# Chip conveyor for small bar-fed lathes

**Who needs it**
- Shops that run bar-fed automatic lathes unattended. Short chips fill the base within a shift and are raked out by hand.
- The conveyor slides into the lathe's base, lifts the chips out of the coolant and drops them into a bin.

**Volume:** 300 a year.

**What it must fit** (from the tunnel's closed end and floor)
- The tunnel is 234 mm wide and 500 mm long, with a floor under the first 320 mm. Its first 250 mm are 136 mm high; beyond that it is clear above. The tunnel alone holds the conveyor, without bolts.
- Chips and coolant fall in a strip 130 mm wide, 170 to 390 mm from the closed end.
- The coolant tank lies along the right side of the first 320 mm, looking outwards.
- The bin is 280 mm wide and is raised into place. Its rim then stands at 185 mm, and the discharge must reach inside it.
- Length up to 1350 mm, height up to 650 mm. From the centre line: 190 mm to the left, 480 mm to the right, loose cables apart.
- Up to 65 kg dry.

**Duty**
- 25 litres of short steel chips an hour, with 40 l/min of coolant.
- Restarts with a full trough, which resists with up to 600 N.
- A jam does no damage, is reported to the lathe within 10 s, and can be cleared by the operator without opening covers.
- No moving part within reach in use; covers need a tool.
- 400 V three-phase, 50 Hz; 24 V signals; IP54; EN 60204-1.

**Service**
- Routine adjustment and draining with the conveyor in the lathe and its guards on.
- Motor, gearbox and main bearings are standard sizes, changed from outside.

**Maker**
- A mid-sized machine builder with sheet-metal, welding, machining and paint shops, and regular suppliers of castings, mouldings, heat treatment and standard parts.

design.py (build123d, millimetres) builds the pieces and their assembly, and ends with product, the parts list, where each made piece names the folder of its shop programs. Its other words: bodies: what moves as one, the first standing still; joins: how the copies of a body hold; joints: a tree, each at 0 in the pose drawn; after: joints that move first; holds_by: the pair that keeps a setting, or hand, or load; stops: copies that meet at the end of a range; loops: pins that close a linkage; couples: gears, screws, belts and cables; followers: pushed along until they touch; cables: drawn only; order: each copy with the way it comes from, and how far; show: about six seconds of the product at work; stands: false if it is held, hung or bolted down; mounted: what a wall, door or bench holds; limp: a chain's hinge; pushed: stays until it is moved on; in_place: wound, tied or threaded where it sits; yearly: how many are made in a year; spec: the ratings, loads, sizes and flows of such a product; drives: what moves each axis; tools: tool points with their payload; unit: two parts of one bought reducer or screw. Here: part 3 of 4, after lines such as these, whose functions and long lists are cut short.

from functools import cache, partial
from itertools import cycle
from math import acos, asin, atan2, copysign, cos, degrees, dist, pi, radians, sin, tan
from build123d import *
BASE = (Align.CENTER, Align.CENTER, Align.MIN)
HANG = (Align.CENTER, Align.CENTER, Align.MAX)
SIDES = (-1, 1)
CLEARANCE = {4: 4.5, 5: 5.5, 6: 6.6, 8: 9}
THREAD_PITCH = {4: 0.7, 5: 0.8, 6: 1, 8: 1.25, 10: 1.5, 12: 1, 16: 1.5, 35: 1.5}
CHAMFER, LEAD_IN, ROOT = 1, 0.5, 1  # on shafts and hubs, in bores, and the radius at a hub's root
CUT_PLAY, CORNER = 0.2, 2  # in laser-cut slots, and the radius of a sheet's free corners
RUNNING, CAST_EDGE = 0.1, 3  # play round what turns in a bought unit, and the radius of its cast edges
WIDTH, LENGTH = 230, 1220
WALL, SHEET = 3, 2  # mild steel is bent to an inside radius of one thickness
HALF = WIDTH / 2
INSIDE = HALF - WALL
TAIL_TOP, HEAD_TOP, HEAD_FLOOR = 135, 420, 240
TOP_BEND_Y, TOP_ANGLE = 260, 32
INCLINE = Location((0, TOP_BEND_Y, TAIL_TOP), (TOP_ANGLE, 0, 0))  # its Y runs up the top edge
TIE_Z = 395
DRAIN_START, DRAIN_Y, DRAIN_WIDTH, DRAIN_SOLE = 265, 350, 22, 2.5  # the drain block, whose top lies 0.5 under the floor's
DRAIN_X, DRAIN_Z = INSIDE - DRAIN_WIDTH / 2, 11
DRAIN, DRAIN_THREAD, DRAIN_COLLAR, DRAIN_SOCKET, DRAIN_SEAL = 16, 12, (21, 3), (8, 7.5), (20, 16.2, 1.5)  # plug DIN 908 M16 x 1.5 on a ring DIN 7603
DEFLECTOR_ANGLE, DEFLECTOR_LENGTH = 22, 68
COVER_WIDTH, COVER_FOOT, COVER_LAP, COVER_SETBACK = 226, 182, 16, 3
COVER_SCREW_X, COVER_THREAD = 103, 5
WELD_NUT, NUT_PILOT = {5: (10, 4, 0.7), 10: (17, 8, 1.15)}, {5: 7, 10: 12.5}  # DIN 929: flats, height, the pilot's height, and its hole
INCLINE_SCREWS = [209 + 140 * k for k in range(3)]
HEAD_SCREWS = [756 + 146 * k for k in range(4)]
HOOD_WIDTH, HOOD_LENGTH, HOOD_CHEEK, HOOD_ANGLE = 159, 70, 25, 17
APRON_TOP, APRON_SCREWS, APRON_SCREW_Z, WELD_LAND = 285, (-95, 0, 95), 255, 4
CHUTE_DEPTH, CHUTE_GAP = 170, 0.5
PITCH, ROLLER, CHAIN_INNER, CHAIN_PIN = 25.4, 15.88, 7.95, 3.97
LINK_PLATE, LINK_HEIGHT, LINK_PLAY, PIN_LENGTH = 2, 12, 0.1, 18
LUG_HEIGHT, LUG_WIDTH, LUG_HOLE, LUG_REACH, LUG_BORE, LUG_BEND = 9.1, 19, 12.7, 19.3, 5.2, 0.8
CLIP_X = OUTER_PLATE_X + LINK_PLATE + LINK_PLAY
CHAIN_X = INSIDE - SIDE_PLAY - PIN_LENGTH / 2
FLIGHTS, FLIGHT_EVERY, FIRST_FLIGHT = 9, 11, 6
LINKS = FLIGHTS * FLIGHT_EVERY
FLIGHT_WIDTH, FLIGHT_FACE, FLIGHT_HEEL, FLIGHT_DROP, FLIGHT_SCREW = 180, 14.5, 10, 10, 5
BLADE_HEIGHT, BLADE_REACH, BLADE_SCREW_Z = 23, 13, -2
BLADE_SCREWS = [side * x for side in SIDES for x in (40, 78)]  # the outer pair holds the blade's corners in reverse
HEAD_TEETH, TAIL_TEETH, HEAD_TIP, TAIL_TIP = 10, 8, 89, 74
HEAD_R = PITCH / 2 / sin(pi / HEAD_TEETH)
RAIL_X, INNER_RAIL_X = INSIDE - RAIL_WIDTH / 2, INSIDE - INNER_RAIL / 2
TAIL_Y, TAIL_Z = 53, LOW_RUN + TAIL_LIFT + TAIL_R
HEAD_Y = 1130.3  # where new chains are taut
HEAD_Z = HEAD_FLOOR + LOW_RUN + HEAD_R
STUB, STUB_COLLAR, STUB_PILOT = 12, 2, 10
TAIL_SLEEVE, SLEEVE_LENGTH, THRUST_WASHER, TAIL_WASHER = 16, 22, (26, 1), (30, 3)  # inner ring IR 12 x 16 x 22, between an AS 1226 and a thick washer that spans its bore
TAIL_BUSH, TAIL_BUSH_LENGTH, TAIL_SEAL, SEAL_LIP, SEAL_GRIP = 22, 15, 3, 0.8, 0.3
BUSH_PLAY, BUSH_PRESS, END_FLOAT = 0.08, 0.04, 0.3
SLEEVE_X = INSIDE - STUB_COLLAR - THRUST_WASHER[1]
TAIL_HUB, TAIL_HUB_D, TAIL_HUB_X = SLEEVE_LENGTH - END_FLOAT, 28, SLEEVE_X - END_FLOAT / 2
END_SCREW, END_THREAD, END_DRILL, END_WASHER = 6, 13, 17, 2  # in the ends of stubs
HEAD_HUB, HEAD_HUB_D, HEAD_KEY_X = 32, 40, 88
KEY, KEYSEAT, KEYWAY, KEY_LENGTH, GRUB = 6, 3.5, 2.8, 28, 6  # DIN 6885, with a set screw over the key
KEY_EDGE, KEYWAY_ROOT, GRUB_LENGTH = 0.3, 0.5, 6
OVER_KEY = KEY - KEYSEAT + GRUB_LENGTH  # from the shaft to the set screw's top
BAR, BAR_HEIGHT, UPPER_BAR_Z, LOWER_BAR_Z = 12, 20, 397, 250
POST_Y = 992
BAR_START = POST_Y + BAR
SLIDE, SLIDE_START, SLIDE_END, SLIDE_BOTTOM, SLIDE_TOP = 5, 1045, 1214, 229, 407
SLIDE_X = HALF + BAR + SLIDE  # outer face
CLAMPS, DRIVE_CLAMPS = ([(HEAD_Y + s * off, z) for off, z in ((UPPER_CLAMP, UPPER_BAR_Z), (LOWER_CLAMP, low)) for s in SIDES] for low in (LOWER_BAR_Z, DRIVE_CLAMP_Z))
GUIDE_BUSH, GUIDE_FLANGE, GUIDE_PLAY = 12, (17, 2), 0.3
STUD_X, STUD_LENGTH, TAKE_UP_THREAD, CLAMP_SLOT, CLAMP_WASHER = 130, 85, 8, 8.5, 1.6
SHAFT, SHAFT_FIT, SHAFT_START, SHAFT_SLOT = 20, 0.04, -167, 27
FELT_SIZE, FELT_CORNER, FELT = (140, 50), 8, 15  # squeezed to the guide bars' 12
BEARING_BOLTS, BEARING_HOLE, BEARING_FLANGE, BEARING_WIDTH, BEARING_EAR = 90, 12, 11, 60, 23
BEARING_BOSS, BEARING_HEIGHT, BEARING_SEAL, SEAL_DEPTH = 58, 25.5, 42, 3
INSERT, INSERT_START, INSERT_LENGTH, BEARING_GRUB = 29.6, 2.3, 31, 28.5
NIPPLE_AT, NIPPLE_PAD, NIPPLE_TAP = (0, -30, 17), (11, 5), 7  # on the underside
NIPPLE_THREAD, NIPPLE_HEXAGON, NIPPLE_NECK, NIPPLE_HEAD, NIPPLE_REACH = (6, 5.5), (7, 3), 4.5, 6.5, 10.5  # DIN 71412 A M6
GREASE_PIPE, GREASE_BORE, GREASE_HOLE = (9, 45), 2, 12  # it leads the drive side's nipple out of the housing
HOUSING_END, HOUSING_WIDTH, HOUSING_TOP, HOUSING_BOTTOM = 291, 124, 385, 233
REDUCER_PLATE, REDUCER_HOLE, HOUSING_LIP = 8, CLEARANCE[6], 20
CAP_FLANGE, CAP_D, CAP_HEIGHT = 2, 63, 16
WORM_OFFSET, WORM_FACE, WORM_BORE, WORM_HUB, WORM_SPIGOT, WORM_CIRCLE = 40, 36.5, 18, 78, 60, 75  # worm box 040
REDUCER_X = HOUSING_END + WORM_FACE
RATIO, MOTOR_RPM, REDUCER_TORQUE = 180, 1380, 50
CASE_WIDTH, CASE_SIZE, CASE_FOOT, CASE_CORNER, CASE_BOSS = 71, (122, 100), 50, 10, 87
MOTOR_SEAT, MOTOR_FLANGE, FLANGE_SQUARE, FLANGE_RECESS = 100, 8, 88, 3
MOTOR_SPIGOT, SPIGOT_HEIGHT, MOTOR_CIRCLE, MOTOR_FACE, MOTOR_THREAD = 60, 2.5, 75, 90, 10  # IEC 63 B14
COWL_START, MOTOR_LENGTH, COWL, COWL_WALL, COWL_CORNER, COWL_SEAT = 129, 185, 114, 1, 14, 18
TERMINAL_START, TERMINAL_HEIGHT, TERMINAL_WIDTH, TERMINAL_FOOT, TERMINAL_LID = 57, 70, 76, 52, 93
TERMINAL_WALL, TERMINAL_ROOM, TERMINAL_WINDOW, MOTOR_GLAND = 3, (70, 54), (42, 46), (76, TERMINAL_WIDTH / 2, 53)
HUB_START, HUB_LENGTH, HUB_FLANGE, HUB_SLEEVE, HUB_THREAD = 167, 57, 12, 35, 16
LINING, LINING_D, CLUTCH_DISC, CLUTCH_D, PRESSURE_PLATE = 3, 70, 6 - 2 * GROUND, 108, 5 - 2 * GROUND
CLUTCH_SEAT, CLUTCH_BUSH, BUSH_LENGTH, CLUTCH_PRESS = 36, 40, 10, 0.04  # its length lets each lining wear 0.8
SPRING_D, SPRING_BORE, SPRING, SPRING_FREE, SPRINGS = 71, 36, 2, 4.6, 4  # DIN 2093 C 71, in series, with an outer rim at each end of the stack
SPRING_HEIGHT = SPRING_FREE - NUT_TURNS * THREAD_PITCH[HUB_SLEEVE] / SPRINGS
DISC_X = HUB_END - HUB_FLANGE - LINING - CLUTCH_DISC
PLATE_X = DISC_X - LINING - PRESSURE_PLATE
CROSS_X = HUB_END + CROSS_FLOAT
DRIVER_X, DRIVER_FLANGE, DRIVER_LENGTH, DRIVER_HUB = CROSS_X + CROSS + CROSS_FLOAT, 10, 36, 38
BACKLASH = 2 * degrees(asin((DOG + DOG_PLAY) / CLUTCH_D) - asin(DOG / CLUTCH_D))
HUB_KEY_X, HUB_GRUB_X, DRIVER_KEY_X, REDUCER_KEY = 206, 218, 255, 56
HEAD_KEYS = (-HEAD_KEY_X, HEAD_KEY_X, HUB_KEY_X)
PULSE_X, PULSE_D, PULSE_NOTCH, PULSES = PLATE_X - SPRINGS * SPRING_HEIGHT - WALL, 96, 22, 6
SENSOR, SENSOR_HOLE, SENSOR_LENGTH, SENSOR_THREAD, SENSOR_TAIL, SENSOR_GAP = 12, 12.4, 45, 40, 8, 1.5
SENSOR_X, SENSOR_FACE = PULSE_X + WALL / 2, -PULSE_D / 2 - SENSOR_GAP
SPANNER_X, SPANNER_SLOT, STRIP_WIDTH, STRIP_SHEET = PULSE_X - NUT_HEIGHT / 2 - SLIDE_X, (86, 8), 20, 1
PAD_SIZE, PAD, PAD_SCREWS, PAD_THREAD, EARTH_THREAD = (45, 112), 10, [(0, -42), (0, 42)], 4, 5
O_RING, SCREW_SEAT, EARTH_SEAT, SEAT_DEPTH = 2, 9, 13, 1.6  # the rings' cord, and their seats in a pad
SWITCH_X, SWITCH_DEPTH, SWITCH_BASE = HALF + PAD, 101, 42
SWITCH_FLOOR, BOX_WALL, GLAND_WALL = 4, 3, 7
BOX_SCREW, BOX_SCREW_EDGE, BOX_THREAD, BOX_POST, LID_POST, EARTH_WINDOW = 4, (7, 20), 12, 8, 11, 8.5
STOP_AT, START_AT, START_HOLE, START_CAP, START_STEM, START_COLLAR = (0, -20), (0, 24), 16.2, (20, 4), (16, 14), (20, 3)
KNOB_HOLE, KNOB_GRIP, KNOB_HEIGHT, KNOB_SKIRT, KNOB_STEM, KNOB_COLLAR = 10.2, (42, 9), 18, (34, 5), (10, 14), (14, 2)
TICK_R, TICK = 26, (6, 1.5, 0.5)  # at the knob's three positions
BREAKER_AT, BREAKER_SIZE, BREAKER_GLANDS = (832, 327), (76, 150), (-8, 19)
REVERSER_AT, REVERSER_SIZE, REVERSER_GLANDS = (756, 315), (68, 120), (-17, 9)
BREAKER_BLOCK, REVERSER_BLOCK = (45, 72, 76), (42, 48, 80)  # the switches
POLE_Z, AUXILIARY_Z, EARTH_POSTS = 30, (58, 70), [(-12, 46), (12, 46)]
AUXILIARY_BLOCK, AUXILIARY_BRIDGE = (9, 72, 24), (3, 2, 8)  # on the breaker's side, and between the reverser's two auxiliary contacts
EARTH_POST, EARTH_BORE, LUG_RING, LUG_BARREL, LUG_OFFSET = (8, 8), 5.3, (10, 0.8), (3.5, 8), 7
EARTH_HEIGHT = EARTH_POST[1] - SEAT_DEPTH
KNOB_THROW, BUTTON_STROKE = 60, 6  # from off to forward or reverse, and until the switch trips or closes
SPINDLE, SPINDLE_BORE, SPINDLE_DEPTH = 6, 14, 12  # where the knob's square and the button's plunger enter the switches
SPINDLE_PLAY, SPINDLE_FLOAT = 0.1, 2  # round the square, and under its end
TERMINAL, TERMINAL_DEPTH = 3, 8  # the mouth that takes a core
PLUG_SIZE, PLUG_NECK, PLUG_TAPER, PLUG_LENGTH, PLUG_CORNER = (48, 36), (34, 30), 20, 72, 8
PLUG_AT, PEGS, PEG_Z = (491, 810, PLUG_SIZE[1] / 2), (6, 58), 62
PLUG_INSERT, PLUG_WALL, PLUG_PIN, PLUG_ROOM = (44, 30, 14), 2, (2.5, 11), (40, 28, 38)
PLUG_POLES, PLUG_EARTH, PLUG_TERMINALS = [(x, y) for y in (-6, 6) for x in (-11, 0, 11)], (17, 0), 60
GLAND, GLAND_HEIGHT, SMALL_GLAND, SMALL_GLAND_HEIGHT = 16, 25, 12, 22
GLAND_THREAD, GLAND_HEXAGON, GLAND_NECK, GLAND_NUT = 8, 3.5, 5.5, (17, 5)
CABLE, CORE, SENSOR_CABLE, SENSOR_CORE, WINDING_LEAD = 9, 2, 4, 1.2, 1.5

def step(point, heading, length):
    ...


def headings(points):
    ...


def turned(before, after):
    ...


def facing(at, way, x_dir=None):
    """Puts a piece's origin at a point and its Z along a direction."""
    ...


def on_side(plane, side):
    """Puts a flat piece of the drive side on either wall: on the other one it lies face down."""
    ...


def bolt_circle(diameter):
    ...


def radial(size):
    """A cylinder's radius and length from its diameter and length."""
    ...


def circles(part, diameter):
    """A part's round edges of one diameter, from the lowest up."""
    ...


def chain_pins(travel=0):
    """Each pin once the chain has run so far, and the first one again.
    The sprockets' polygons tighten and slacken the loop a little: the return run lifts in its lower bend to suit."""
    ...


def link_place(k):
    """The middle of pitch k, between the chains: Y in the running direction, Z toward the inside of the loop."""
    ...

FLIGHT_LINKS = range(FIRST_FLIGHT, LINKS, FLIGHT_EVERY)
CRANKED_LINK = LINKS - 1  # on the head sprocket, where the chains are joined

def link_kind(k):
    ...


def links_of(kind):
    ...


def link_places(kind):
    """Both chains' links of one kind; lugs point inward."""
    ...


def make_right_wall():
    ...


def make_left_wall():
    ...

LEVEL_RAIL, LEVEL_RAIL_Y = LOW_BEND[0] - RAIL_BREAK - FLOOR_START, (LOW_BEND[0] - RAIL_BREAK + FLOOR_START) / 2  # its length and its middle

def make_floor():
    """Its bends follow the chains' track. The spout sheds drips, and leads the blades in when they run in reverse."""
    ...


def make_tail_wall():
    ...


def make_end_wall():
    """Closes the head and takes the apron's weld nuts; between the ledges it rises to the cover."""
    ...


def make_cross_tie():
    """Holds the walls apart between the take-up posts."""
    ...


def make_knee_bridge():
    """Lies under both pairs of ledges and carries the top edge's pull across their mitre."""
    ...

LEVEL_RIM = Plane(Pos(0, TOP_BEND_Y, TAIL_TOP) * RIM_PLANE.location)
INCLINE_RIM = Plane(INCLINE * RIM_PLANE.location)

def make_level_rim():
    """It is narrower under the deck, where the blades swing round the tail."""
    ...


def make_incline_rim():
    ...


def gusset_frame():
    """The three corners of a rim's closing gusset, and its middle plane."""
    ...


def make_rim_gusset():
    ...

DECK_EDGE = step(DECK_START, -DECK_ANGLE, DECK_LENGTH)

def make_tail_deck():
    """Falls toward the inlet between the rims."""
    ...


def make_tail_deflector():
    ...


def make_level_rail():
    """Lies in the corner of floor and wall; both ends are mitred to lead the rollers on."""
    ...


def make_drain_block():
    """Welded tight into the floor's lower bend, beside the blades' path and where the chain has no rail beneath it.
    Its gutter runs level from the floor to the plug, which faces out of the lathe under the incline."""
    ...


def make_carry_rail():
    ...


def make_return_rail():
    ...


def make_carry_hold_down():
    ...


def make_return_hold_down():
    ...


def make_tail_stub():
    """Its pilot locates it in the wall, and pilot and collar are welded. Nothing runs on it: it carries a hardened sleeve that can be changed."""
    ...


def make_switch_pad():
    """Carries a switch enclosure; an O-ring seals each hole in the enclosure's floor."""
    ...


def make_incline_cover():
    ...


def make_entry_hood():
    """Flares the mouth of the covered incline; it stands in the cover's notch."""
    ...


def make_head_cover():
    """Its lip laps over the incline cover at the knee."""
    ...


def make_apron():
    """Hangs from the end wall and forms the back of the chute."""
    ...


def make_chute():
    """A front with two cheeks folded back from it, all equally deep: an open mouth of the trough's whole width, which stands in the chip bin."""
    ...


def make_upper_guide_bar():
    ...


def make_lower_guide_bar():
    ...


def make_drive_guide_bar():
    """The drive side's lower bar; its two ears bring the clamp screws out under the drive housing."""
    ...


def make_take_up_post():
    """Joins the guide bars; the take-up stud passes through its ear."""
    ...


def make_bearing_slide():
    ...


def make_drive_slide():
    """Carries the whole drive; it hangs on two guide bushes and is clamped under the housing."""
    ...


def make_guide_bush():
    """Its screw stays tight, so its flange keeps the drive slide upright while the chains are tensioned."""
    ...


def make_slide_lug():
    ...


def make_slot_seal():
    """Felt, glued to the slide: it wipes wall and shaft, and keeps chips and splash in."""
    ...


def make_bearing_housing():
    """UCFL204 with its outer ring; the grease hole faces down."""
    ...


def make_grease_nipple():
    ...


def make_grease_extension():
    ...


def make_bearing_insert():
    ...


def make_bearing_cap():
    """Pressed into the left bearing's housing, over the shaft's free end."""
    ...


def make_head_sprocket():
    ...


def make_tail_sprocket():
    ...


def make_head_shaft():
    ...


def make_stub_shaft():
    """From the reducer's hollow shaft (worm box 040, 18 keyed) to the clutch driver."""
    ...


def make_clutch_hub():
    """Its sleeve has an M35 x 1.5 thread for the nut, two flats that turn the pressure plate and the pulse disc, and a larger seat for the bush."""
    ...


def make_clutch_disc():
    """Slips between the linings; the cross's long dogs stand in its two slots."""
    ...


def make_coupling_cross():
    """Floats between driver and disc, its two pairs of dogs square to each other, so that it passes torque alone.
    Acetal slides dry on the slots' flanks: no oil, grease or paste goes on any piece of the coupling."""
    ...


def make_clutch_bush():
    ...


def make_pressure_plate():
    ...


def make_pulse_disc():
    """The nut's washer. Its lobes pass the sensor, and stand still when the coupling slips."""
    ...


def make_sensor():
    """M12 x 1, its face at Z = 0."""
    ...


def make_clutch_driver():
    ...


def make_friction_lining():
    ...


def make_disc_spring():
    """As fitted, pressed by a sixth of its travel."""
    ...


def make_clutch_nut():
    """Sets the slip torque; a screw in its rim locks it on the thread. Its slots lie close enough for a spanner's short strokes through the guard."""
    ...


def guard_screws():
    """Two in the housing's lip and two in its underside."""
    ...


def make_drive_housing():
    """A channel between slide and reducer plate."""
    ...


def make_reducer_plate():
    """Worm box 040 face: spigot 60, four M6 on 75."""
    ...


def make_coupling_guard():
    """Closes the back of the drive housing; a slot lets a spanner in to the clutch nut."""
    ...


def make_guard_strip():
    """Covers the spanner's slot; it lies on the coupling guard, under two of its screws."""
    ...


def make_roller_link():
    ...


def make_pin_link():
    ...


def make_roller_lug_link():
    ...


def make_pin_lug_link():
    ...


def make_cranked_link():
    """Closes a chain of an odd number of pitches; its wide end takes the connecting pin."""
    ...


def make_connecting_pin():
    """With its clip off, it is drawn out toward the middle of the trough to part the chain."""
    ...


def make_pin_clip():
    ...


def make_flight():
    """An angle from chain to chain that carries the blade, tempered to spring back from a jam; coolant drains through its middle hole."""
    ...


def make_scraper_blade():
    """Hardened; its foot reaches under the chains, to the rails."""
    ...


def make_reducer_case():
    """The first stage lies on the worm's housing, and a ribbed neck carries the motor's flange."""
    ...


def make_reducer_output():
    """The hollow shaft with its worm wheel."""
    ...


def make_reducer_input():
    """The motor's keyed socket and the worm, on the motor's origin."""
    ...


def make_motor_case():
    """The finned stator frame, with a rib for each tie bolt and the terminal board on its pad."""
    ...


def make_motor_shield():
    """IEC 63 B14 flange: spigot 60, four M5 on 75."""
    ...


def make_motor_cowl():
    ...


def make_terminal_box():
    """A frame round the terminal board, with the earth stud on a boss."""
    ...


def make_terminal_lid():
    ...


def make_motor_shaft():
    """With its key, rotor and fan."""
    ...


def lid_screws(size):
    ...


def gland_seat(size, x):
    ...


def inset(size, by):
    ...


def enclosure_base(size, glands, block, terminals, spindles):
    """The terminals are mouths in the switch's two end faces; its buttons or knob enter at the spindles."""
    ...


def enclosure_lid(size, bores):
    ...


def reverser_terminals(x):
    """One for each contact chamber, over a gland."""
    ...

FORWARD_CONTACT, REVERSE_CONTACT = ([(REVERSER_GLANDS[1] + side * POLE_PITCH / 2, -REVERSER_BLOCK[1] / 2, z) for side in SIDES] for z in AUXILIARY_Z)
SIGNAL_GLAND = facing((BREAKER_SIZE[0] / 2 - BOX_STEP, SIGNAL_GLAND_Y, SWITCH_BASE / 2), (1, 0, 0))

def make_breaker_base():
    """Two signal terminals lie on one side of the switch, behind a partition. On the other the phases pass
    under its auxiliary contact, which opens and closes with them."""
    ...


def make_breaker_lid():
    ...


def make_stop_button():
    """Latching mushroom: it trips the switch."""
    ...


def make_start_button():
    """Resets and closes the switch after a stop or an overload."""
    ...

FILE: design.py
def make_reverser_base():
    """Its two auxiliary contacts are bridged in parallel: one closes in forward and the other in reverse."""
    terminals = [at for x in REVERSER_GLANDS for at in reverser_terminals(x)] + FORWARD_CONTACT + REVERSE_CONTACT
    with BuildPart() as part:
        add(enclosure_base(REVERSER_SIZE, REVERSER_GLANDS, REVERSER_BLOCK, terminals, [(0, 0)]))
        with Locations([(x, y, sum(AUXILIARY_Z) / 2) for x, y, _ in FORWARD_CONTACT]):
            Box(*AUXILIARY_BRIDGE)
    return part.part


def make_reverser_rotor():
    """The end of the switch's camshaft, with a socket for the knob's square."""
    with BuildPart() as part:
        Cylinder(SPINDLE_BORE / 2 - SPINDLE_PLAY, SPINDLE_DEPTH, align=HANG)
        Box(SPINDLE + SPINDLE_PLAY, SPINDLE + SPINDLE_PLAY, SPINDLE_DEPTH, align=HANG, mode=Mode.SUBTRACT)
    return part.part


def make_reverser_lid():
    with BuildPart() as part:
        add(enclosure_lid(REVERSER_SIZE, {(0, 0): KNOB_HOLE}))
        with Locations((0, 0, SWITCH_DEPTH - SWITCH_BASE)), PolarLocations(TICK_R, 3, 90 - KNOB_THROW, 2 * KNOB_THROW, endpoint=True):
            Box(*TICK, align=HANG, mode=Mode.SUBTRACT)
    return part.part


def make_reverser_knob():
    """Forward, off, reverse; its square turns the cams in the switch."""
    with BuildPart() as part:
        with BuildSketch():
            SlotOverall(*KNOB_GRIP, rotation=90)
        extrude(amount=KNOB_HEIGHT)
        fillet(part.edges().group_by(Axis.Z)[-1], CORNER)
        Cylinder(*radial(KNOB_SKIRT), align=BASE)
        Cylinder(*radial(KNOB_STEM), align=HANG)
        Box(SPINDLE, SPINDLE, SWITCH_DEPTH - REVERSER_BLOCK[2] + SPINDLE_DEPTH - SPINDLE_FLOAT, align=HANG)
        with Locations((0, 0, -BOX_WALL - 2 * RUNNING)):
            Cylinder(*radial(KNOB_COLLAR), align=HANG)
    return part.part


def make_plug():
    """Six poles and earth, in a hood with locking pegs; the cable enters at Z = 0."""
    with BuildPart() as part:
        with BuildSketch():
            RectangleRounded(*PLUG_NECK, PLUG_CORNER)
        with BuildSketch(Plane.XY.offset(PLUG_TAPER)):
            RectangleRounded(*PLUG_SIZE, PLUG_CORNER)
        loft()
        extrude(part.faces().sort_by(Axis.Z)[-1], PLUG_LENGTH - PLUG_TAPER)
        with Locations((0, 0, PEG_Z)):
            Cylinder(*radial(PEGS), rotation=(0, 90, 0))
        with Locations((0, 0, PLUG_LENGTH)):  # insert
            Box(*PLUG_INSERT, align=BASE)
            Box(*inset(PLUG_INSERT[:2], PLUG_WALL), PLUG_INSERT[2], align=BASE, mode=Mode.SUBTRACT)
            with Locations(*PLUG_POLES, PLUG_EARTH):
                Cylinder(*radial(PLUG_PIN), align=BASE)
        with Locations((0, 0, PLUG_TERMINALS)):  # wiring room and terminals
            Box(*PLUG_ROOM, align=HANG, mode=Mode.SUBTRACT)
            with Locations(*PLUG_POLES, PLUG_EARTH):
                Cylinder(TERMINAL / 2, TERMINAL_DEPTH, align=BASE, mode=Mode.SUBTRACT)
        Hole(GLAND / 2, PLUG_TERMINALS - PLUG_ROOM[2])
    return part.part


def cable_gland(size, flats, nut, height, cable):
    with BuildPart() as part:
        Cylinder(size / 2, GLAND_THREAD, align=HANG)
        add(hexagon(flats, GLAND_HEXAGON))
        Cylinder(0.4 * flats, GLAND_NECK, align=BASE)
        with Locations((0, 0, GLAND_NECK)):
            Cylinder(nut / 2, height - GLAND_NECK, align=BASE)
        fillet(part.edges().sort_by(Axis.Z)[-1], size / 4)
        Hole(cable / 2)
    return part.part


def make_gland():
    return cable_gland(GLAND, 19, 21.2, GLAND_HEIGHT, CABLE)


def make_signal_gland():
    return cable_gland(SMALL_GLAND, 15, 16.7, SMALL_GLAND_HEIGHT, SENSOR_CABLE)


def make_gland_nut():
    with BuildPart() as part:
        add(hexagon(*GLAND_NUT))
        Hole(SMALL_GLAND / 2)
    return part.part


def make_earth_post():
    """A brass spacer on the bare pad; one screw from the open front clamps one core's lug on it."""
    return ring(EARTH_POST[0], EARTH_BORE, EARTH_POST[1])


def make_earth_lug():
    """Ring terminal with its barrel bent up."""
    with BuildPart() as part:
        with BuildSketch():
            Circle(LUG_RING[0] / 2)
            Rectangle(CORE + LUG_RING[1], LUG_OFFSET, align=(Align.CENTER, Align.MIN))
        extrude(amount=LUG_RING[1])
        Hole(EARTH_BORE / 2)
        with Locations((0, LUG_OFFSET)):
            Cylinder(*radial(LUG_BARREL), align=BASE)
        with Locations((0, LUG_OFFSET, LUG_RING[1])):
            Cylinder((CORE + RUNNING) / 2, LUG_BARREL[1], align=BASE, mode=Mode.SUBTRACT)
    return part.part


# Standard parts

ACROSS_FLATS = {5: 8, 6: 10, 8: 13, 12: 18}
SCREW_TIP, LOCK_WASHER, MOTOR_WASHER, MOTOR_SCREW = 0.6, 1, 0.6, 16


def ring(outside, bore, height):
    with BuildPart() as part:
        Cylinder(outside / 2, height, align=BASE)
        Hole(bore / 2)
    return part.part


def hexagon(flats, height):
    with BuildPart() as part:
        with BuildSketch():
            RegularPolygon(flats / 2, 6, major_radius=False)
        extrude(amount=height)
    return part.part


def hex_bolt(d, length, head):
    with BuildPart() as part:
        Cylinder(d / 2, length, align=HANG)
        chamfer(part.edges().sort_by(Axis.Z)[0], SCREW_TIP)
        add(hexagon(ACROSS_FLATS[d], head))
    return part.part


def hex_nut(d, height):
    with BuildPart() as part:
        add(hexagon(ACROSS_FLATS[d], height))
        Hole(d / 2)
    return part.part


def weld_nut(d):
    """DIN 929; its pilot stands in the sheet, under Z = 0."""
    flats, height, pilot = WELD_NUT[d]
    with BuildPart() as part:
        add(hexagon(flats, height - pilot))
        Cylinder((NUT_PILOT[d] - RUNNING) / 2, pilot, align=HANG)
        Hole(d / 2)
    return part.part


def o_ring(bore):
    with BuildPart() as part:
        Torus((bore + O_RING) / 2, O_RING / 2)
    return part.part


def cap_screw(d, length, head, socket):
    """ISO 4762."""
    with BuildPart() as part:
        Cylinder(d / 2, length, align=HANG)
        Cylinder(head / 2, d, align=BASE)
        chamfer([part.edges().sort_by(Axis.Z)[end] for end in (0, -1)], d / 10)
        add(Pos(Z=d / 2) * hexagon(socket, d / 2), mode=Mode.SUBTRACT)
    return part.part


def button_screw(length):
    """ISO 7380 M5."""
    with BuildPart() as part:
        with BuildSketch(Plane.XZ):
            with BuildLine():
                Polyline((1.9, 2.75), (0, 2.75), (0, -length), (1.9, -length), (2.5, SCREW_TIP - length), (2.5, 0), (4.75, 0), (4.75, 0.4))
                RadiusArc((1.9, 2.75), (4.75, 0.4), 5)
            make_face()
        revolve()
        add(Pos(Z=0.75) * hexagon(3, 2), mode=Mode.SUBTRACT)
    return part.part


def key(length):
    with BuildPart() as part:
        with BuildSketch():
            SlotOverall(length, KEY)
        extrude(amount=KEY)
        chamfer(part.edges().filter_by(Axis.Z, reverse=True), KEY_EDGE)
    return part.part


def make_cover_screw():
    return button_screw(10)


def make_blade_screw():
    return button_screw(12)


def make_flight_screw():
    return button_screw(12)


def make_motor_screw():
    return hex_bolt(5, MOTOR_SCREW, 3.5)


def make_reducer_screw():
    return hex_bolt(6, 20, 4)


def make_end_screw():
    return hex_bolt(6, 12, 4)


def make_clamp_screw():
    return hex_bolt(8, 16, 5.3)


def make_bearing_bolt():
    return cap_screw(10, 25, 16, 8)


def make_cover_nut():
    return weld_nut(COVER_THREAD)


def make_bearing_nut():
    return weld_nut(10)


def make_take_up_nut():
    return hex_nut(8, 6.8)


def make_sensor_nut():
    return hex_nut(SENSOR, 6)


def make_lock_nut():
    with BuildPart() as part:
        add(hex_nut(5, 4.7))
        add(ring(7.5, 5, 6.2))
    return part.part


def make_switch_screw():
    return cap_screw(4, 12, 7, 3)


def make_cap_screw():
    return cap_screw(6, 12, 10, 5)


def make_earth_screw():
    return cap_screw(EARTH_THREAD, 16, 8.5, 4)


def make_set_screw():
    with BuildPart() as part:
        Cylinder(GRUB / 2, GRUB_LENGTH, align=HANG)
        chamfer(part.edges().sort_by(Axis.Z)[0], SCREW_TIP)
        add(Pos(Z=-3) * hexagon(3, 3), mode=Mode.SUBTRACT)
    return part.part


def make_take_up_stud():
    with BuildPart() as part:
        Cylinder(TAKE_UP_THREAD / 2, STUD_LENGTH, align=HANG)
        chamfer(part.edges().sort_by(Axis.Z)[0], SCREW_TIP)
    return part.part


def make_drain_plug():
    """DIN 908."""
    with BuildPart() as part:
        Cylinder(DRAIN / 2, DRAIN_THREAD, align=HANG)
        chamfer(part.edges().sort_by(Axis.Z)[0], CHAMFER)
        Cylinder(*radial(DRAIN_COLLAR), align=BASE)
        add(Pos(Z=DRAIN_COLLAR[1] - DRAIN_SOCKET[1]) * hexagon(*DRAIN_SOCKET), mode=Mode.SUBTRACT)
    return part.part


def make_drain_seal():
    return ring(*DRAIN_SEAL)


def make_clamp_washer():
    return ring(16, 8.4, CLAMP_WASHER)


def make_end_washer():
    return ring(22, CLEARANCE[END_SCREW], END_WASHER)


def make_lock_washer():
    return ring(10, 6.4, LOCK_WASHER)


def make_motor_washer():
    return ring(9, 5.3, MOTOR_WASHER)


def make_screw_seal():
    return o_ring(PAD_THREAD)


def make_earth_washer():
    return make_motor_washer()


def make_earth_seal():
    return o_ring(EARTH_POST[0])


def make_tail_bush():
    return ring(TAIL_BUSH + BUSH_PRESS, TAIL_SLEEVE + BUSH_PLAY, TAIL_BUSH_LENGTH)


def make_tail_sleeve():
    with BuildPart() as part:
        add(ring(TAIL_SLEEVE, STUB, SLEEVE_LENGTH))
        chamfer(circles(part, TAIL_SLEEVE), KEY_EDGE)
    return part.part


def make_tail_seal():
    """Its lip faces the coolant, toward +Z, and grips the sleeve; grease fills the room behind it."""
    rim, lip, heel = (TAIL_BUSH + RUNNING) / 2, TAIL_SLEEVE / 2 - SEAL_GRIP, TAIL_SLEEVE / 2 + SEAL_GRIP
    with BuildPart() as part:
        with BuildSketch(Plane.XZ):
            Polygon((heel, 0), (rim, 0), (rim, TAIL_SEAL), (rim - SEAL_LIP, TAIL_SEAL), (rim - SEAL_LIP, SEAL_LIP), (heel + SEAL_LIP, SEAL_LIP),
                    (lip + SEAL_LIP, TAIL_SEAL - LEAD_IN), (lip, TAIL_SEAL - LEAD_IN), align=None)
        revolve()
    return part.part


def make_thrust_washer():
    return ring(THRUST_WASHER[0], STUB + RUNNING, THRUST_WASHER[1])


def make_tail_washer():
    return ring(TAIL_WASHER[0], 6.4, TAIL_WASHER[1])


def make_key():
    return key(KEY_LENGTH)


def make_reducer_key():
    return key(REDUCER_KEY)


def make_shaft_cap():
    """Covers the free end of the reducer's hollow shaft."""
    with BuildPart() as part:
        Cylinder(CASE_BOSS / 2, CAP_FLANGE, align=BASE)
        Cylinder(CAP_D / 2, CAP_HEIGHT, align=BASE)
        fillet(part.edges().sort_by(Axis.Z)[-1], CAP_FLANGE)
        Cylinder(WORM_SPIGOT / 2 + RUNNING, CAP_HEIGHT - CAP_FLANGE, align=BASE, mode=Mode.SUBTRACT)
        with Locations(bolt_circle(WORM_CIRCLE)):
            Hole(REDUCER_HOLE / 2)
    return part.part


def on_shaft(x, way=1, y=0, z=0):
    """On the head shaft's axis, or beside it: Z along the shaft, Y up."""
    return facing((x, HEAD_Y + y, HEAD_Z + z), (way, 0, 0), (0, way, 0))


def on_tail(x, side):
    """On the tail's axis, Z inward."""
    return facing((side * x, TAIL_Y, TAIL_Z), (-side, 0, 0), (0, -side, 0))


def over_shaft(x, z):
    return Pos(x, HEAD_Y, HEAD_Z + z)


def on_wall(x, at, side=1):
    return facing((side * x, *at), (side, 0, 0))


MOTOR_AT = (REDUCER_X, HEAD_Y - WORM_OFFSET, HEAD_Z + MOTOR_SEAT)
motor, breaker, reverser, plug = Pos(MOTOR_AT), on_wall(SWITCH_X, BREAKER_AT), on_wall(SWITCH_X, REVERSER_AT), facing(PLUG_AT, (0, 1, 0))
terminal_box = motor * Pos(Z=TERMINAL_START)
switches = ((breaker, BREAKER_SIZE, BREAKER_GLANDS), (reverser, REVERSER_SIZE, REVERSER_GLANDS))
glands = [at * gland_seat(size, x) for at, size, holes in switches for x in holes]
glands += [terminal_box * facing(MOTOR_GLAND, (0, 1, 0)), plug * Rot(X=180)]

if __name__ == "__main__":
    flights = [link_place(k) for k in FLIGHT_LINKS]
    tail_phase = headings([(TAIL_Y, TAIL_Z), min(chain_pins())])[0] - 90
    tail_end = SLEEVE_X - SLEEVE_LENGTH
    post = Plane((HALF, POST_Y + BAR / 2, HEAD_Z), x_dir=(1, 0, 0), z_dir=(0, -1, 0))
    housing = over_shaft(SLIDE_X, 0)
    clamp_seats = [*[on_wall(SLIDE_X, at, -1) for at in CLAMPS], *[on_wall(SLIDE_X, at) for at in DRIVE_CLAMPS[2:]]]
    guide_seats = [on_wall(SLIDE_X + GUIDE_PLAY, at) for at in DRIVE_CLAMPS[:2]]
    grease_holes = [on_shaft(s * SLIDE_X, s) * facing(NIPPLE_AT, (0, -1, 0)) for s in SIDES]
    earth_seats = [at * Pos(*xy, EARTH_HEIGHT) for at in (breaker, reverser) for xy in EARTH_POSTS]
    cover_seats = [*[(INCLINE * Pos(s * COVER_SCREW_X, y), SHEET) for s in SIDES for y in INCLINE_SCREWS],  # each with the thickness that lies on it
                   *[(Pos(s * COVER_SCREW_X, y, HEAD_TOP), SHEET) for s in SIDES for y in HEAD_SCREWS],
                   *[(housing * at, under) for at, under in zip(guard_screws(), cycle((SHEET + STRIP_SHEET, SHEET)))],  # the guard strip lies under every other one
                   *[(facing((x, LENGTH, APRON_SCREW_Z), (0, 1, 0)), WALL) for x in APRON_SCREWS]]
    reducer_seats = [on_shaft(HOUSING_END - REDUCER_PLATE, -1, *at) for at in bolt_circle(WORM_CIRCLE)]
    motor_seats = [motor * Location((*at, -MOTOR_FLANGE), (180, 0, 0)) for at in bolt_circle(MOTOR_CIRCLE)]

    level_rim, incline_rim, rim_gusset = make_level_rim(), make_incline_rim(), make_rim_gusset()
    carry_rail, return_rail, carry_hold_down, return_hold_down = make_carry_rail(), make_return_rail(), make_carry_hold_down(), make_return_hold_down()
    tail_stub, tail_sprocket, tail_bush, head_sprocket = make_tail_stub(), make_tail_sprocket(), make_tail_bush(), make_head_sprocket()
    upper_guide_bar, take_up_post, switch_pad = make_upper_guide_bar(), make_take_up_post(), make_switch_pad()
    slide_lug, take_up_stud, take_up_nut = make_slide_lug(), make_take_up_stud(), make_take_up_nut()
    bearing_housing, bearing_insert, bearing_bolt, bearing_nut = make_bearing_housing(), make_bearing_insert(), make_bearing_bolt(), make_bearing_nut()
    roller_link, pin_link, cranked_link = make_roller_link(), make_pin_link(), make_cranked_link()
    roller_lug_link, pin_lug_link, flight, scraper_blade = make_roller_lug_link(), make_pin_lug_link(), make_flight(), make_scraper_blade()
    friction_lining, disc_spring, shaft_key, gland = make_friction_lining(), make_disc_spring(), make_key(), make_gland()
    cover_screw, blade_screw, flight_screw, lock_nut = make_cover_screw(), make_blade_screw(), make_flight_screw(), make_lock_nut()
    clamp_screw, clamp_washer, end_screw, end_washer = make_clamp_screw(), make_clamp_washer(), make_end_screw(), make_end_washer()
    motor_screw, reducer_screw, switch_screw, set_screw = make_motor_screw(), make_reducer_screw(), make_switch_screw(), make_set_screw()
    cover_nut, lock_washer, motor_washer, screw_seal = make_cover_nut(), make_lock_washer(), make_motor_washer(), make_screw_seal()

    assembly = Compound(children=[
        Location() * make_floor(),  # Floor-1
        Location() * make_left_wall(),  # Left wall-1
        Location() * make_right_wall(),  # Right wall-1
        Location() * make_tail_wall(),  # Tail wall-1
        facing((0, LENGTH, HEAD_FLOOR), (0, -1, 0)) * make_end_wall(),  # End wall-1
        Pos(0, POST_Y + BAR / 2, TIE_Z) * make_cross_tie(),  # Cross tie-1
        Pos(Z=HEAD_TOP) * make_knee_bridge(),  # Knee bridge-1
        *[Pos(s * RAIL_X, LEVEL_RAIL_Y, WALL) * make_level_rail() for s in SIDES],  # Level rail
        Pos(X=DRAIN_X) * make_drain_block(),  # Drain block-1
        facing((DRAIN_X, DRAIN_Y, DRAIN_Z), (0, 1, 0)) * make_drain_seal(),  # Drain seal-1
        facing((DRAIN_X, DRAIN_Y + DRAIN_SEAL[2], DRAIN_Z), (0, 1, 0)) * make_drain_plug(),  # Drain plug-1
        *[on_side(LEVEL_RIM, s) * level_rim for s in SIDES],  # Level rim
        *[on_side(INCLINE_RIM, s) * incline_rim for s in SIDES],  # Incline rim
        *[on_side(gusset_frame()[1], s) * rim_gusset for s in SIDES],  # Rim gusset
        Location() * make_tail_deck(),  # Tail deck-1
        Location((0, *DECK_EDGE), (-DEFLECTOR_ANGLE, 0, 0)) * make_tail_deflector(),  # Tail deflector-1
        *[Pos(X=s * RAIL_X) * carry_rail for s in SIDES],  # Carry rail
        *[Pos(X=s * INNER_RAIL_X) * return_rail for s in SIDES],  # Return rail
        *[Pos(X=s * INNER_RAIL_X) * carry_hold_down for s in SIDES],  # Carry hold down
        *[Pos(X=s * RAIL_X) * return_hold_down for s in SIDES],  # Return hold down
        *[on_tail(INSIDE, s) * tail_stub for s in SIDES],  # Tail stub
        *[on_wall(s * (HALF + BAR / 2), (BAR_START, UPPER_BAR_Z)) * upper_guide_bar for s in SIDES],  # Upper guide bar
        on_wall(-HALF - BAR / 2, (BAR_START, LOWER_BAR_Z)) * make_lower_guide_bar(),  # Lower guide bar-1

        on_wall(HALF + BAR / 2, (BAR_START, LOWER_BAR_Z)) * make_drive_guide_bar(),  # Drive guide bar-1
        *[on_side(post, s) * take_up_post for s in SIDES],  # Take up post
        *[on_wall(HALF, at) * switch_pad for at in (BREAKER_AT, REVERSER_AT)],  # Switch pad

        INCLINE * make_incline_cover(),  # Incline cover-1
        INCLINE * Location((0, COVER_FOOT + HOOD_LENGTH, SHEET), (-HOOD_ANGLE, 0, 0)) * make_entry_hood(),  # Entry hood-1
        Pos(Z=HEAD_TOP) * make_head_cover(),  # Head cover-1
        Pos(0, LENGTH - CHUTE_DEPTH, HEAD_FLOOR - CHUTE_GAP) * make_chute(),  # Chute-1
        facing((0, LENGTH + WALL, 0), (0, -1, 0)) * make_apron(),  # Apron-1
        housing * make_coupling_guard(),  # Coupling guard-1
        housing * make_guard_strip(),  # Guard strip-1
        *[at * Pos(Z=thickness) * cover_screw for at, thickness in cover_seats],  # Cover screw
        *[at * Location((0, 0, -WALL), (180, 0, 0)) * cover_nut for at, _ in cover_seats],  # Cover nut

        *[at * roller_link for at in link_places("Roller link")],  # Roller link
        *[at * pin_link for at in link_places("Pin link")],  # Pin link
        *[at * roller_lug_link for at in link_places("Roller lug link")],  # Roller lug link
        *[at * pin_lug_link for at in link_places("Pin lug link")],  # Pin lug link
        *[at * cranked_link for at in link_places("Cranked link")],  # Cranked link
        *[on_wall(-CHAIN_X, chain_pins()[0], -s) * make_connecting_pin() for s in SIDES],  # Connecting pin
        *[facing((s * (CHAIN_X + CLIP_X), *chain_pins()[0]), (s, 0, 0), (0, 0, -1)) * make_pin_clip() for s in SIDES],  # Pin clip
        *[at * flight for at in flights],  # Flight
        *[at * facing((0, FLIGHT_FACE + WALL, -BLADE_REACH), (0, -1, 0)) * scraper_blade for at in flights],  # Scraper blade
        *[at * Pos(s * (CHAIN_X - LUG_HOLE), 0, LUG_HEIGHT + SHEET) * flight_screw for at in flights for s in SIDES],  # Flight screw
        *[at * Location((s * (CHAIN_X - LUG_HOLE), 0, LUG_HEIGHT - LINK_PLATE), (180, 0, 90)) * lock_nut for at in flights for s in SIDES],  # Lock nut
        *[at * facing((x, FLIGHT_FACE + WALL, BLADE_SCREW_Z), (0, 1, 0)) * blade_screw for at in flights for x in BLADE_SCREWS],  # Blade screw
        *[at * facing((x, FLIGHT_FACE - SHEET, BLADE_SCREW_Z), (0, -1, 0)) * lock_nut for at in flights for x in BLADE_SCREWS],  # Lock nut

        *[on_tail(CHAIN_X, s) * Rot(Z=-s * tail_phase) * tail_sprocket for s in SIDES],  # Tail sprocket
        *[on_tail(TAIL_HUB_X - (TAIL_HUB - TAIL_BUSH_LENGTH) / 2, s) * tail_bush for s in SIDES],  # Tail bush
        *[on_tail(TAIL_HUB_X - run, s) * Rot(X=turn) * make_tail_seal() for s in SIDES for run, turn in ((TAIL_SEAL, 180), (TAIL_HUB - TAIL_SEAL, 0))],  # Tail seal
        *[on_tail(INSIDE - STUB_COLLAR, s) * make_thrust_washer() for s in SIDES],  # Thrust washer
        *[on_tail(SLEEVE_X, s) * make_tail_sleeve() for s in SIDES],  # Tail sleeve
        *[on_tail(tail_end, s) * make_tail_washer() for s in SIDES],  # Tail washer
        *[on_tail(tail_end - TAIL_WASHER[1], s) * lock_washer for s in SIDES],  # Lock washer
        *[on_tail(tail_end - TAIL_WASHER[1] - LOCK_WASHER, s) * end_screw for s in SIDES],  # End screw

        on_shaft(SLIDE / 2 - SLIDE_X) * make_bearing_slide(),  # Bearing slide-1
        on_shaft(SLIDE_X - SLIDE / 2) * make_drive_slide(),  # Drive slide-1
        *[facing((s * STUD_X, SLIDE_START, HEAD_Z), (0, -1, 0)) * slide_lug for s in SIDES],  # Slide lug
        *[facing((s * STUD_X, SLIDE_START - CHAMFER, HEAD_Z), (0, 1, 0)) * take_up_stud for s in SIDES],  # Take up stud
        *[facing((s * STUD_X, y, HEAD_Z), (0, way, 0)) * take_up_nut for y, way in ((SLIDE_START - BAR, -1), (BAR_START, 1), (POST_Y, -1)) for s in SIDES],  # Take up nut
        *[at * clamp_washer for at in clamp_seats],  # Clamp washer
        *[at * Pos(Z=CLAMP_WASHER) * clamp_screw for at in clamp_seats],  # Clamp screw
        *[at * make_guide_bush() for at in guide_seats],  # Guide bush
        *[at * Pos(Z=GUIDE_FLANGE[1]) * clamp_screw for at in guide_seats],  # Clamp screw
        *[on_shaft(s * SLIDE_X, s) * bearing_housing for s in SIDES],  # Bearing housing
        *[on_shaft(s * SLIDE_X, s) * bearing_insert for s in SIDES],  # Bearing insert
        on_shaft(-SLIDE_X, -1) * Pos(Z=BEARING_HEIGHT - SEAL_DEPTH) * make_bearing_cap(),  # Bearing cap-1
        *[on_shaft(s * (SLIDE_X + BEARING_FLANGE), s, e * BEARING_BOLTS / 2) * bearing_bolt for s in SIDES for e in SIDES],  # Bearing bolt
        *[on_shaft(s * (SLIDE_X - SLIDE), -s, e * BEARING_BOLTS / 2) * bearing_nut for s in SIDES for e in SIDES],  # Bearing nut
        *[on_shaft(s * (HALF + (BAR - FELT) / 2), s) * make_slot_seal() for s in SIDES],  # Slot seal
        grease_holes[1] * make_grease_extension(),  # Grease extension-1
        *[at * Pos(Z=out) * make_grease_nipple() for at, out in zip(grease_holes, (0, GREASE_PIPE[1]))],  # Grease nipple

        on_shaft(0) * make_head_shaft(),  # Head shaft-1
        *[on_shaft(s * CHAIN_X, -s) * head_sprocket for s in SIDES],  # Head sprocket
        *[over_shaft(x, SHAFT / 2 - KEYSEAT) * shaft_key for x in HEAD_KEYS],  # Key
        over_shaft(DRIVER_KEY_X, WORM_BORE / 2 - KEYSEAT) * shaft_key,  # Key-4
        *[over_shaft(x, SHAFT / 2 + OVER_KEY) * set_screw for x in (-HEAD_KEY_X, HEAD_KEY_X, HUB_GRUB_X)],  # Set screw
        over_shaft(DRIVER_KEY_X, WORM_BORE / 2 + OVER_KEY) * set_screw,  # Set screw-4
        *[over_shaft(s * (SLIDE_X + BEARING_GRUB), SHAFT / 2 + GRUB_LENGTH) * set_screw for s in SIDES],  # Set screw

        on_shaft(HUB_START) * make_clutch_hub(),  # Clutch hub-1
        on_shaft(DISC_X) * Rot(Z=-BACKLASH / 2) * make_clutch_disc(),  # Clutch disc-1
        on_shaft(DISC_X + (CLUTCH_DISC - BUSH_LENGTH) / 2) * make_clutch_bush(),  # Clutch bush-1
        *[on_shaft(x) * friction_lining for x in (DISC_X + CLUTCH_DISC, DISC_X - LINING)],  # Friction lining
        on_shaft(PLATE_X) * make_pressure_plate(),  # Pressure plate-1
        *[on_shaft(PLATE_X - (k + s) * SPRING_HEIGHT, s) * disc_spring for k in range(1, SPRINGS, 2) for s in SIDES],  # Disc spring
        on_shaft(PULSE_X) * make_pulse_disc(),  # Pulse disc-1
        on_shaft(PULSE_X, -1) * make_clutch_nut(),  # Clutch nut-1
        on_shaft(DRIVER_X) * make_clutch_driver(),  # Clutch driver-1
        on_shaft(CROSS_X) * make_coupling_cross(),  # Coupling cross-1

        housing * make_drive_housing(),  # Drive housing-1
        over_shaft(SENSOR_X, SENSOR_FACE) * make_sensor(),  # Sensor-1
        *[facing((SENSOR_X, HEAD_Y, z), (0, 0, way), (0, 1, 0)) * make_sensor_nut() for z, way in ((HOUSING_BOTTOM, -1), (HOUSING_BOTTOM + WALL, 1))],  # Sensor nut
        on_shaft(HOUSING_END - REDUCER_PLATE) * make_reducer_plate(),  # Reducer plate-1
        over_shaft(REDUCER_X, 0) * make_reducer_case(),  # Reducer case-1
        on_shaft(REDUCER_X) * make_reducer_output(),  # Reducer output-1
        motor * make_reducer_input(),  # Reducer input-1
        on_shaft(REDUCER_X) * make_stub_shaft(),  # Stub shaft-1
        over_shaft(REDUCER_X, WORM_BORE / 2 - KEYSEAT) * make_reducer_key(),  # Reducer key-1
        on_shaft(REDUCER_X + WORM_HUB / 2) * end_washer,  # End washer-1
        on_shaft(REDUCER_X + WORM_HUB / 2 + END_WASHER) * lock_washer,  # Lock washer-3
        on_shaft(REDUCER_X + WORM_HUB / 2 + END_WASHER + LOCK_WASHER) * end_screw,  # End screw-3
        on_shaft(REDUCER_X + WORM_FACE) * make_shaft_cap(),  # Shaft cap-1
        *[on_shaft(REDUCER_X + WORM_FACE + CAP_FLANGE, 1, *at) * make_cap_screw() for at in bolt_circle(WORM_CIRCLE)],  # Cap screw
        *[at * lock_washer for at in reducer_seats],  # Lock washer
        *[at * Pos(Z=LOCK_WASHER) * reducer_screw for at in reducer_seats],  # Reducer screw
        motor * make_motor_case(),  # Motor case-1
        motor * make_motor_shield(),  # Motor shield-1
        motor * Pos(Z=COWL_START) * make_motor_cowl(),  # Motor cowl-1
        terminal_box * make_terminal_box(),  # Terminal box-1
        terminal_box * make_terminal_lid(),  # Terminal lid-1
        motor * make_motor_shaft(),  # Motor shaft-1
        *[at * motor_washer for at in motor_seats],  # Motor washer
        *[at * Pos(Z=MOTOR_WASHER) * motor_screw for at in motor_seats],  # Motor screw

        breaker * make_breaker_base(),  # Breaker base-1
        breaker * Pos(Z=SWITCH_BASE) * make_breaker_lid(),  # Breaker lid-1
        breaker * Pos(*STOP_AT, SWITCH_DEPTH) * make_stop_button(),  # Stop button-1
        breaker * Pos(*START_AT, SWITCH_DEPTH) * make_start_button(),  # Start button-1
        reverser * make_reverser_base(),  # Reverser base-1
        reverser * Pos(Z=REVERSER_BLOCK[2]) * make_reverser_rotor(),  # Reverser rotor-1
        reverser * Pos(Z=SWITCH_BASE) * make_reverser_lid(),  # Reverser lid-1
        reverser * Pos(Z=SWITCH_DEPTH) * make_reverser_knob(),  # Reverser knob-1
        *[at * Pos(*xy, -SEAT_DEPTH / 2) * screw_seal for at in (breaker, reverser) for xy in PAD_SCREWS],  # Screw seal
        *[at * Pos(Z=-EARTH_HEIGHT - SEAT_DEPTH / 2) * make_earth_seal() for at in earth_seats],  # Earth seal
        *[at * Pos(*xy, SWITCH_FLOOR) * switch_screw for at in (breaker, reverser) for xy in PAD_SCREWS],  # Switch screw
        *[at * Pos(*xy, SWITCH_BASE + SWITCH_FLOOR) * switch_screw for at, size, _ in switches for xy in lid_screws(size)],  # Switch screw
        plug * make_plug(),  # Plug-1
        *[at * gland for at in glands],  # Gland
        breaker * SIGNAL_GLAND * make_signal_gland(),  # Signal gland-1
        breaker * SIGNAL_GLAND * Location((0, 0, -BOX_WALL), (180, 0, 90)) * make_gland_nut(),  # Gland nut-1
        *[at * Pos(Z=-EARTH_POST[1]) * make_earth_post() for at in earth_seats],  # Earth post
        *[at * make_earth_lug() for at in earth_seats],  # Earth lug
        *[at * Pos(Z=LUG_RING[1]) * make_earth_washer() for at in earth_seats],  # Earth washer
        *[at * Pos(Z=LUG_RING[1] + MOTOR_WASHER) * make_earth_screw() for at in earth_seats],  # Earth screw
    ])


def copies(piece, *numbers):
    return [f"{piece}-{n}" for n in numbers]


def run_of(piece, first, last):
    return copies(piece, *range(first, last + 1))


def made(material, finish, *names, **more):
    return {name: {"folder": name.lower().replace(" ", "_"), "material": material, "finish": finish, **more} for name in names}


def thread(d, start, way, length, pitch=None, male=False):
    pitch = pitch or THREAD_PITCH[d]
    return {"male": male, "d": d, "pitch": pitch, "from": list(start), "to": list(Vector(start) + Vector(way) * length)}


def unit(name, finish, material, grams, *threads):
    return {"bought": name, "finish": finish, "material": material, "grams": grams, **({"threads": list(threads)} if threads else {})}


def enclosure_threads(size, glands):
    return [thread(BOX_SCREW, (*at, SWITCH_BASE), DOWN, BOX_THREAD) for at in lid_screws(size)] + [thread(GLAND, gland_seat(size, x).position, BACK, GLAND_THREAD) for x in glands]


def put(names, way, travel):
    return {"put": names, "from": list(way), "travel": travel}


def ledge_nuts(n):
    """Wall n's weld nuts: those of the incline, and those of the head."""
    incline, head = len(INCLINE_SCREWS), len(HEAD_SCREWS)
    return [run_of("Cover nut", before + (n - 1) * count + 1, before + n * count) for before, count in ((0, incline), (2 * incline, head))]


def link_copies(k):
    """Both chains' links at pitch k."""
    kind = link_kind(k)
    return [f"{kind}-{links_of(kind).index((k, side)) + 1}" for side in SIDES]


def flight_copies(n):
    """Flight n, its blade, their screws and nuts, and the screws and nuts on the chains."""
    pair, row = (range(count * (n - 1) + 1, count * n + 1) for count in (2, len(BLADE_SCREWS)))
    return [copies("Flight", n), copies("Scraper blade", n), copies("Blade screw", *row), copies("Lock nut", *(2 * FLIGHTS + i for i in row)), copies("Flight screw", *pair), copies("Lock nut", *pair)]


def link_body(k):
    """All that moves with pitch k."""
    if k in FLIGHT_LINKS:
        return sum(flight_copies(FLIGHT_LINKS.index(k) + 1), link_copies(k))
    return link_copies(k) + (copies("Connecting pin", 1, 2) + copies("Pin clip", 1, 2) if k == CRANKED_LINK else [])


def flight_steps(n):
    place = Plane(link_place(FLIGHT_LINKS[n - 1]))
    ahead, inward = place.y_dir, place.z_dir
    return [put(names, way, 25) for names, way in zip(flight_copies(n), (inward, ahead, ahead, -ahead, inward, -inward))]


def link_before(k):
    """The neighbour of pitch k on the way to the guided link."""
    return k - 1 if k > GUIDED_LINK else k + 1


def pin_range(k):
    """A link folds 60 degrees into the loop; the blades let it bend back 20."""
    ways = headings(chain_pins())
    bent = turned(ways[link_before(k)], ways[k])
    return [limit - bent for limit in ((-20, 60) if k > GUIDED_LINK else (-60, 20))]


def pin_angles(ways):
    """The chain joints' values that give each pitch its heading."""
    swing = [turned(a, b) for a, b in zip(headings(chain_pins()), ways)]
    return {f"pin {k}": round(turned(swing[link_before(k)], swing[k]), 4) for k in HINGED_LINKS}


def running(travel):
    """The joints' values once the chains have run so far."""
    return {"reverser": KNOB_THROW, "head shaft": travel / FEED, **pin_angles(headings(chain_pins(travel)))}


def parted():
    """The chains with their connecting pins drawn: one end lifted off the head sprocket, the other folded back between the runs."""
    return pin_angles([216, 216, 198, *headings(chain_pins())[3:-9], 58, 116, 174, *[180] * 6])


UP, DOWN, BACK, FRONT, RIGHT, LEFT = (0, 0, 1), (0, 0, -1), (0, 1, 0), (0, -1, 0), (1, 0, 0), (-1, 0, 0)
UNDER_INCLINE, OFF_INCLINE = ((0, *step((0, 0), TOP_ANGLE + 90, way)) for way in SIDES)
GREEN, PALE, DARK, ORANGE = "#6b9a62 paint", "#c4cacb paint", "#45474a paint", "#e8663c rubber"
CHAIN = "conveyor roller chain ISO 1275 C2042H, 99 pitches, bent lug every 11th"
MOTOR = "three-phase motor IEC 63 B14, 400 V 0.18 kW 1380 rpm, IP55"
REDUCER = "two-stage worm reducer 040, 180:1, 50 Nm, hollow shaft 18"
BEARING = "flange ball bearing unit UCFL204, sealed"
STOP_LID = "enclosure lid IP55 with start button and latching emergency stop button"
CAM_SWITCH = "reversing cam switch 400 V 10 A, momentary in reverse, with an auxiliary contact for each way, in its enclosure base"
KNOB_LID = "enclosure lid IP55 with detented rotary switch knob"
NIPPLE_STUD = thread(NIPPLE_THREAD[0], (0, 0, 0), DOWN, NIPPLE_THREAD[1], male=True)
SHAFT_SPEED = MOTOR_RPM / RATIO * 6
FEED = HEAD_TEETH * PITCH / 360  # chain travel for each degree of the head shaft
PULL, WORKING_PULL = round(1000 * REDUCER_TORQUE / HEAD_R, -2), 600  # of both chains: at most before the coupling breaks away, and with a full trough
WALLS = (("Left wall-1", 1, LEFT, RIGHT), ("Right wall-1", 2, RIGHT, LEFT))  # with its number, and the ways out and in
WALL_INSIDE = ("Level rail", "Carry rail", "Return rail", "Carry hold down", "Return hold down", "Tail stub", "Level rim", "Incline rim")
WALL_OUTSIDE = {n: [f"Upper guide bar-{n}", lower, f"Take up post-{n}"] for n, lower in enumerate(("Lower guide bar-1", "Drive guide bar-1"), 1)}
SLIDES = {1: "Bearing slide-1", 2: "Drive slide-1"}
UNDER_CLAMPS = {1: run_of("Clamp washer", 1, 4), 2: copies("Clamp washer", 5, 6) + copies("Guide bush", 1, 2)}
GUIDED_LINK = 3
HINGED_LINKS = [k for k in range(LINKS) if k != GUIDED_LINK]
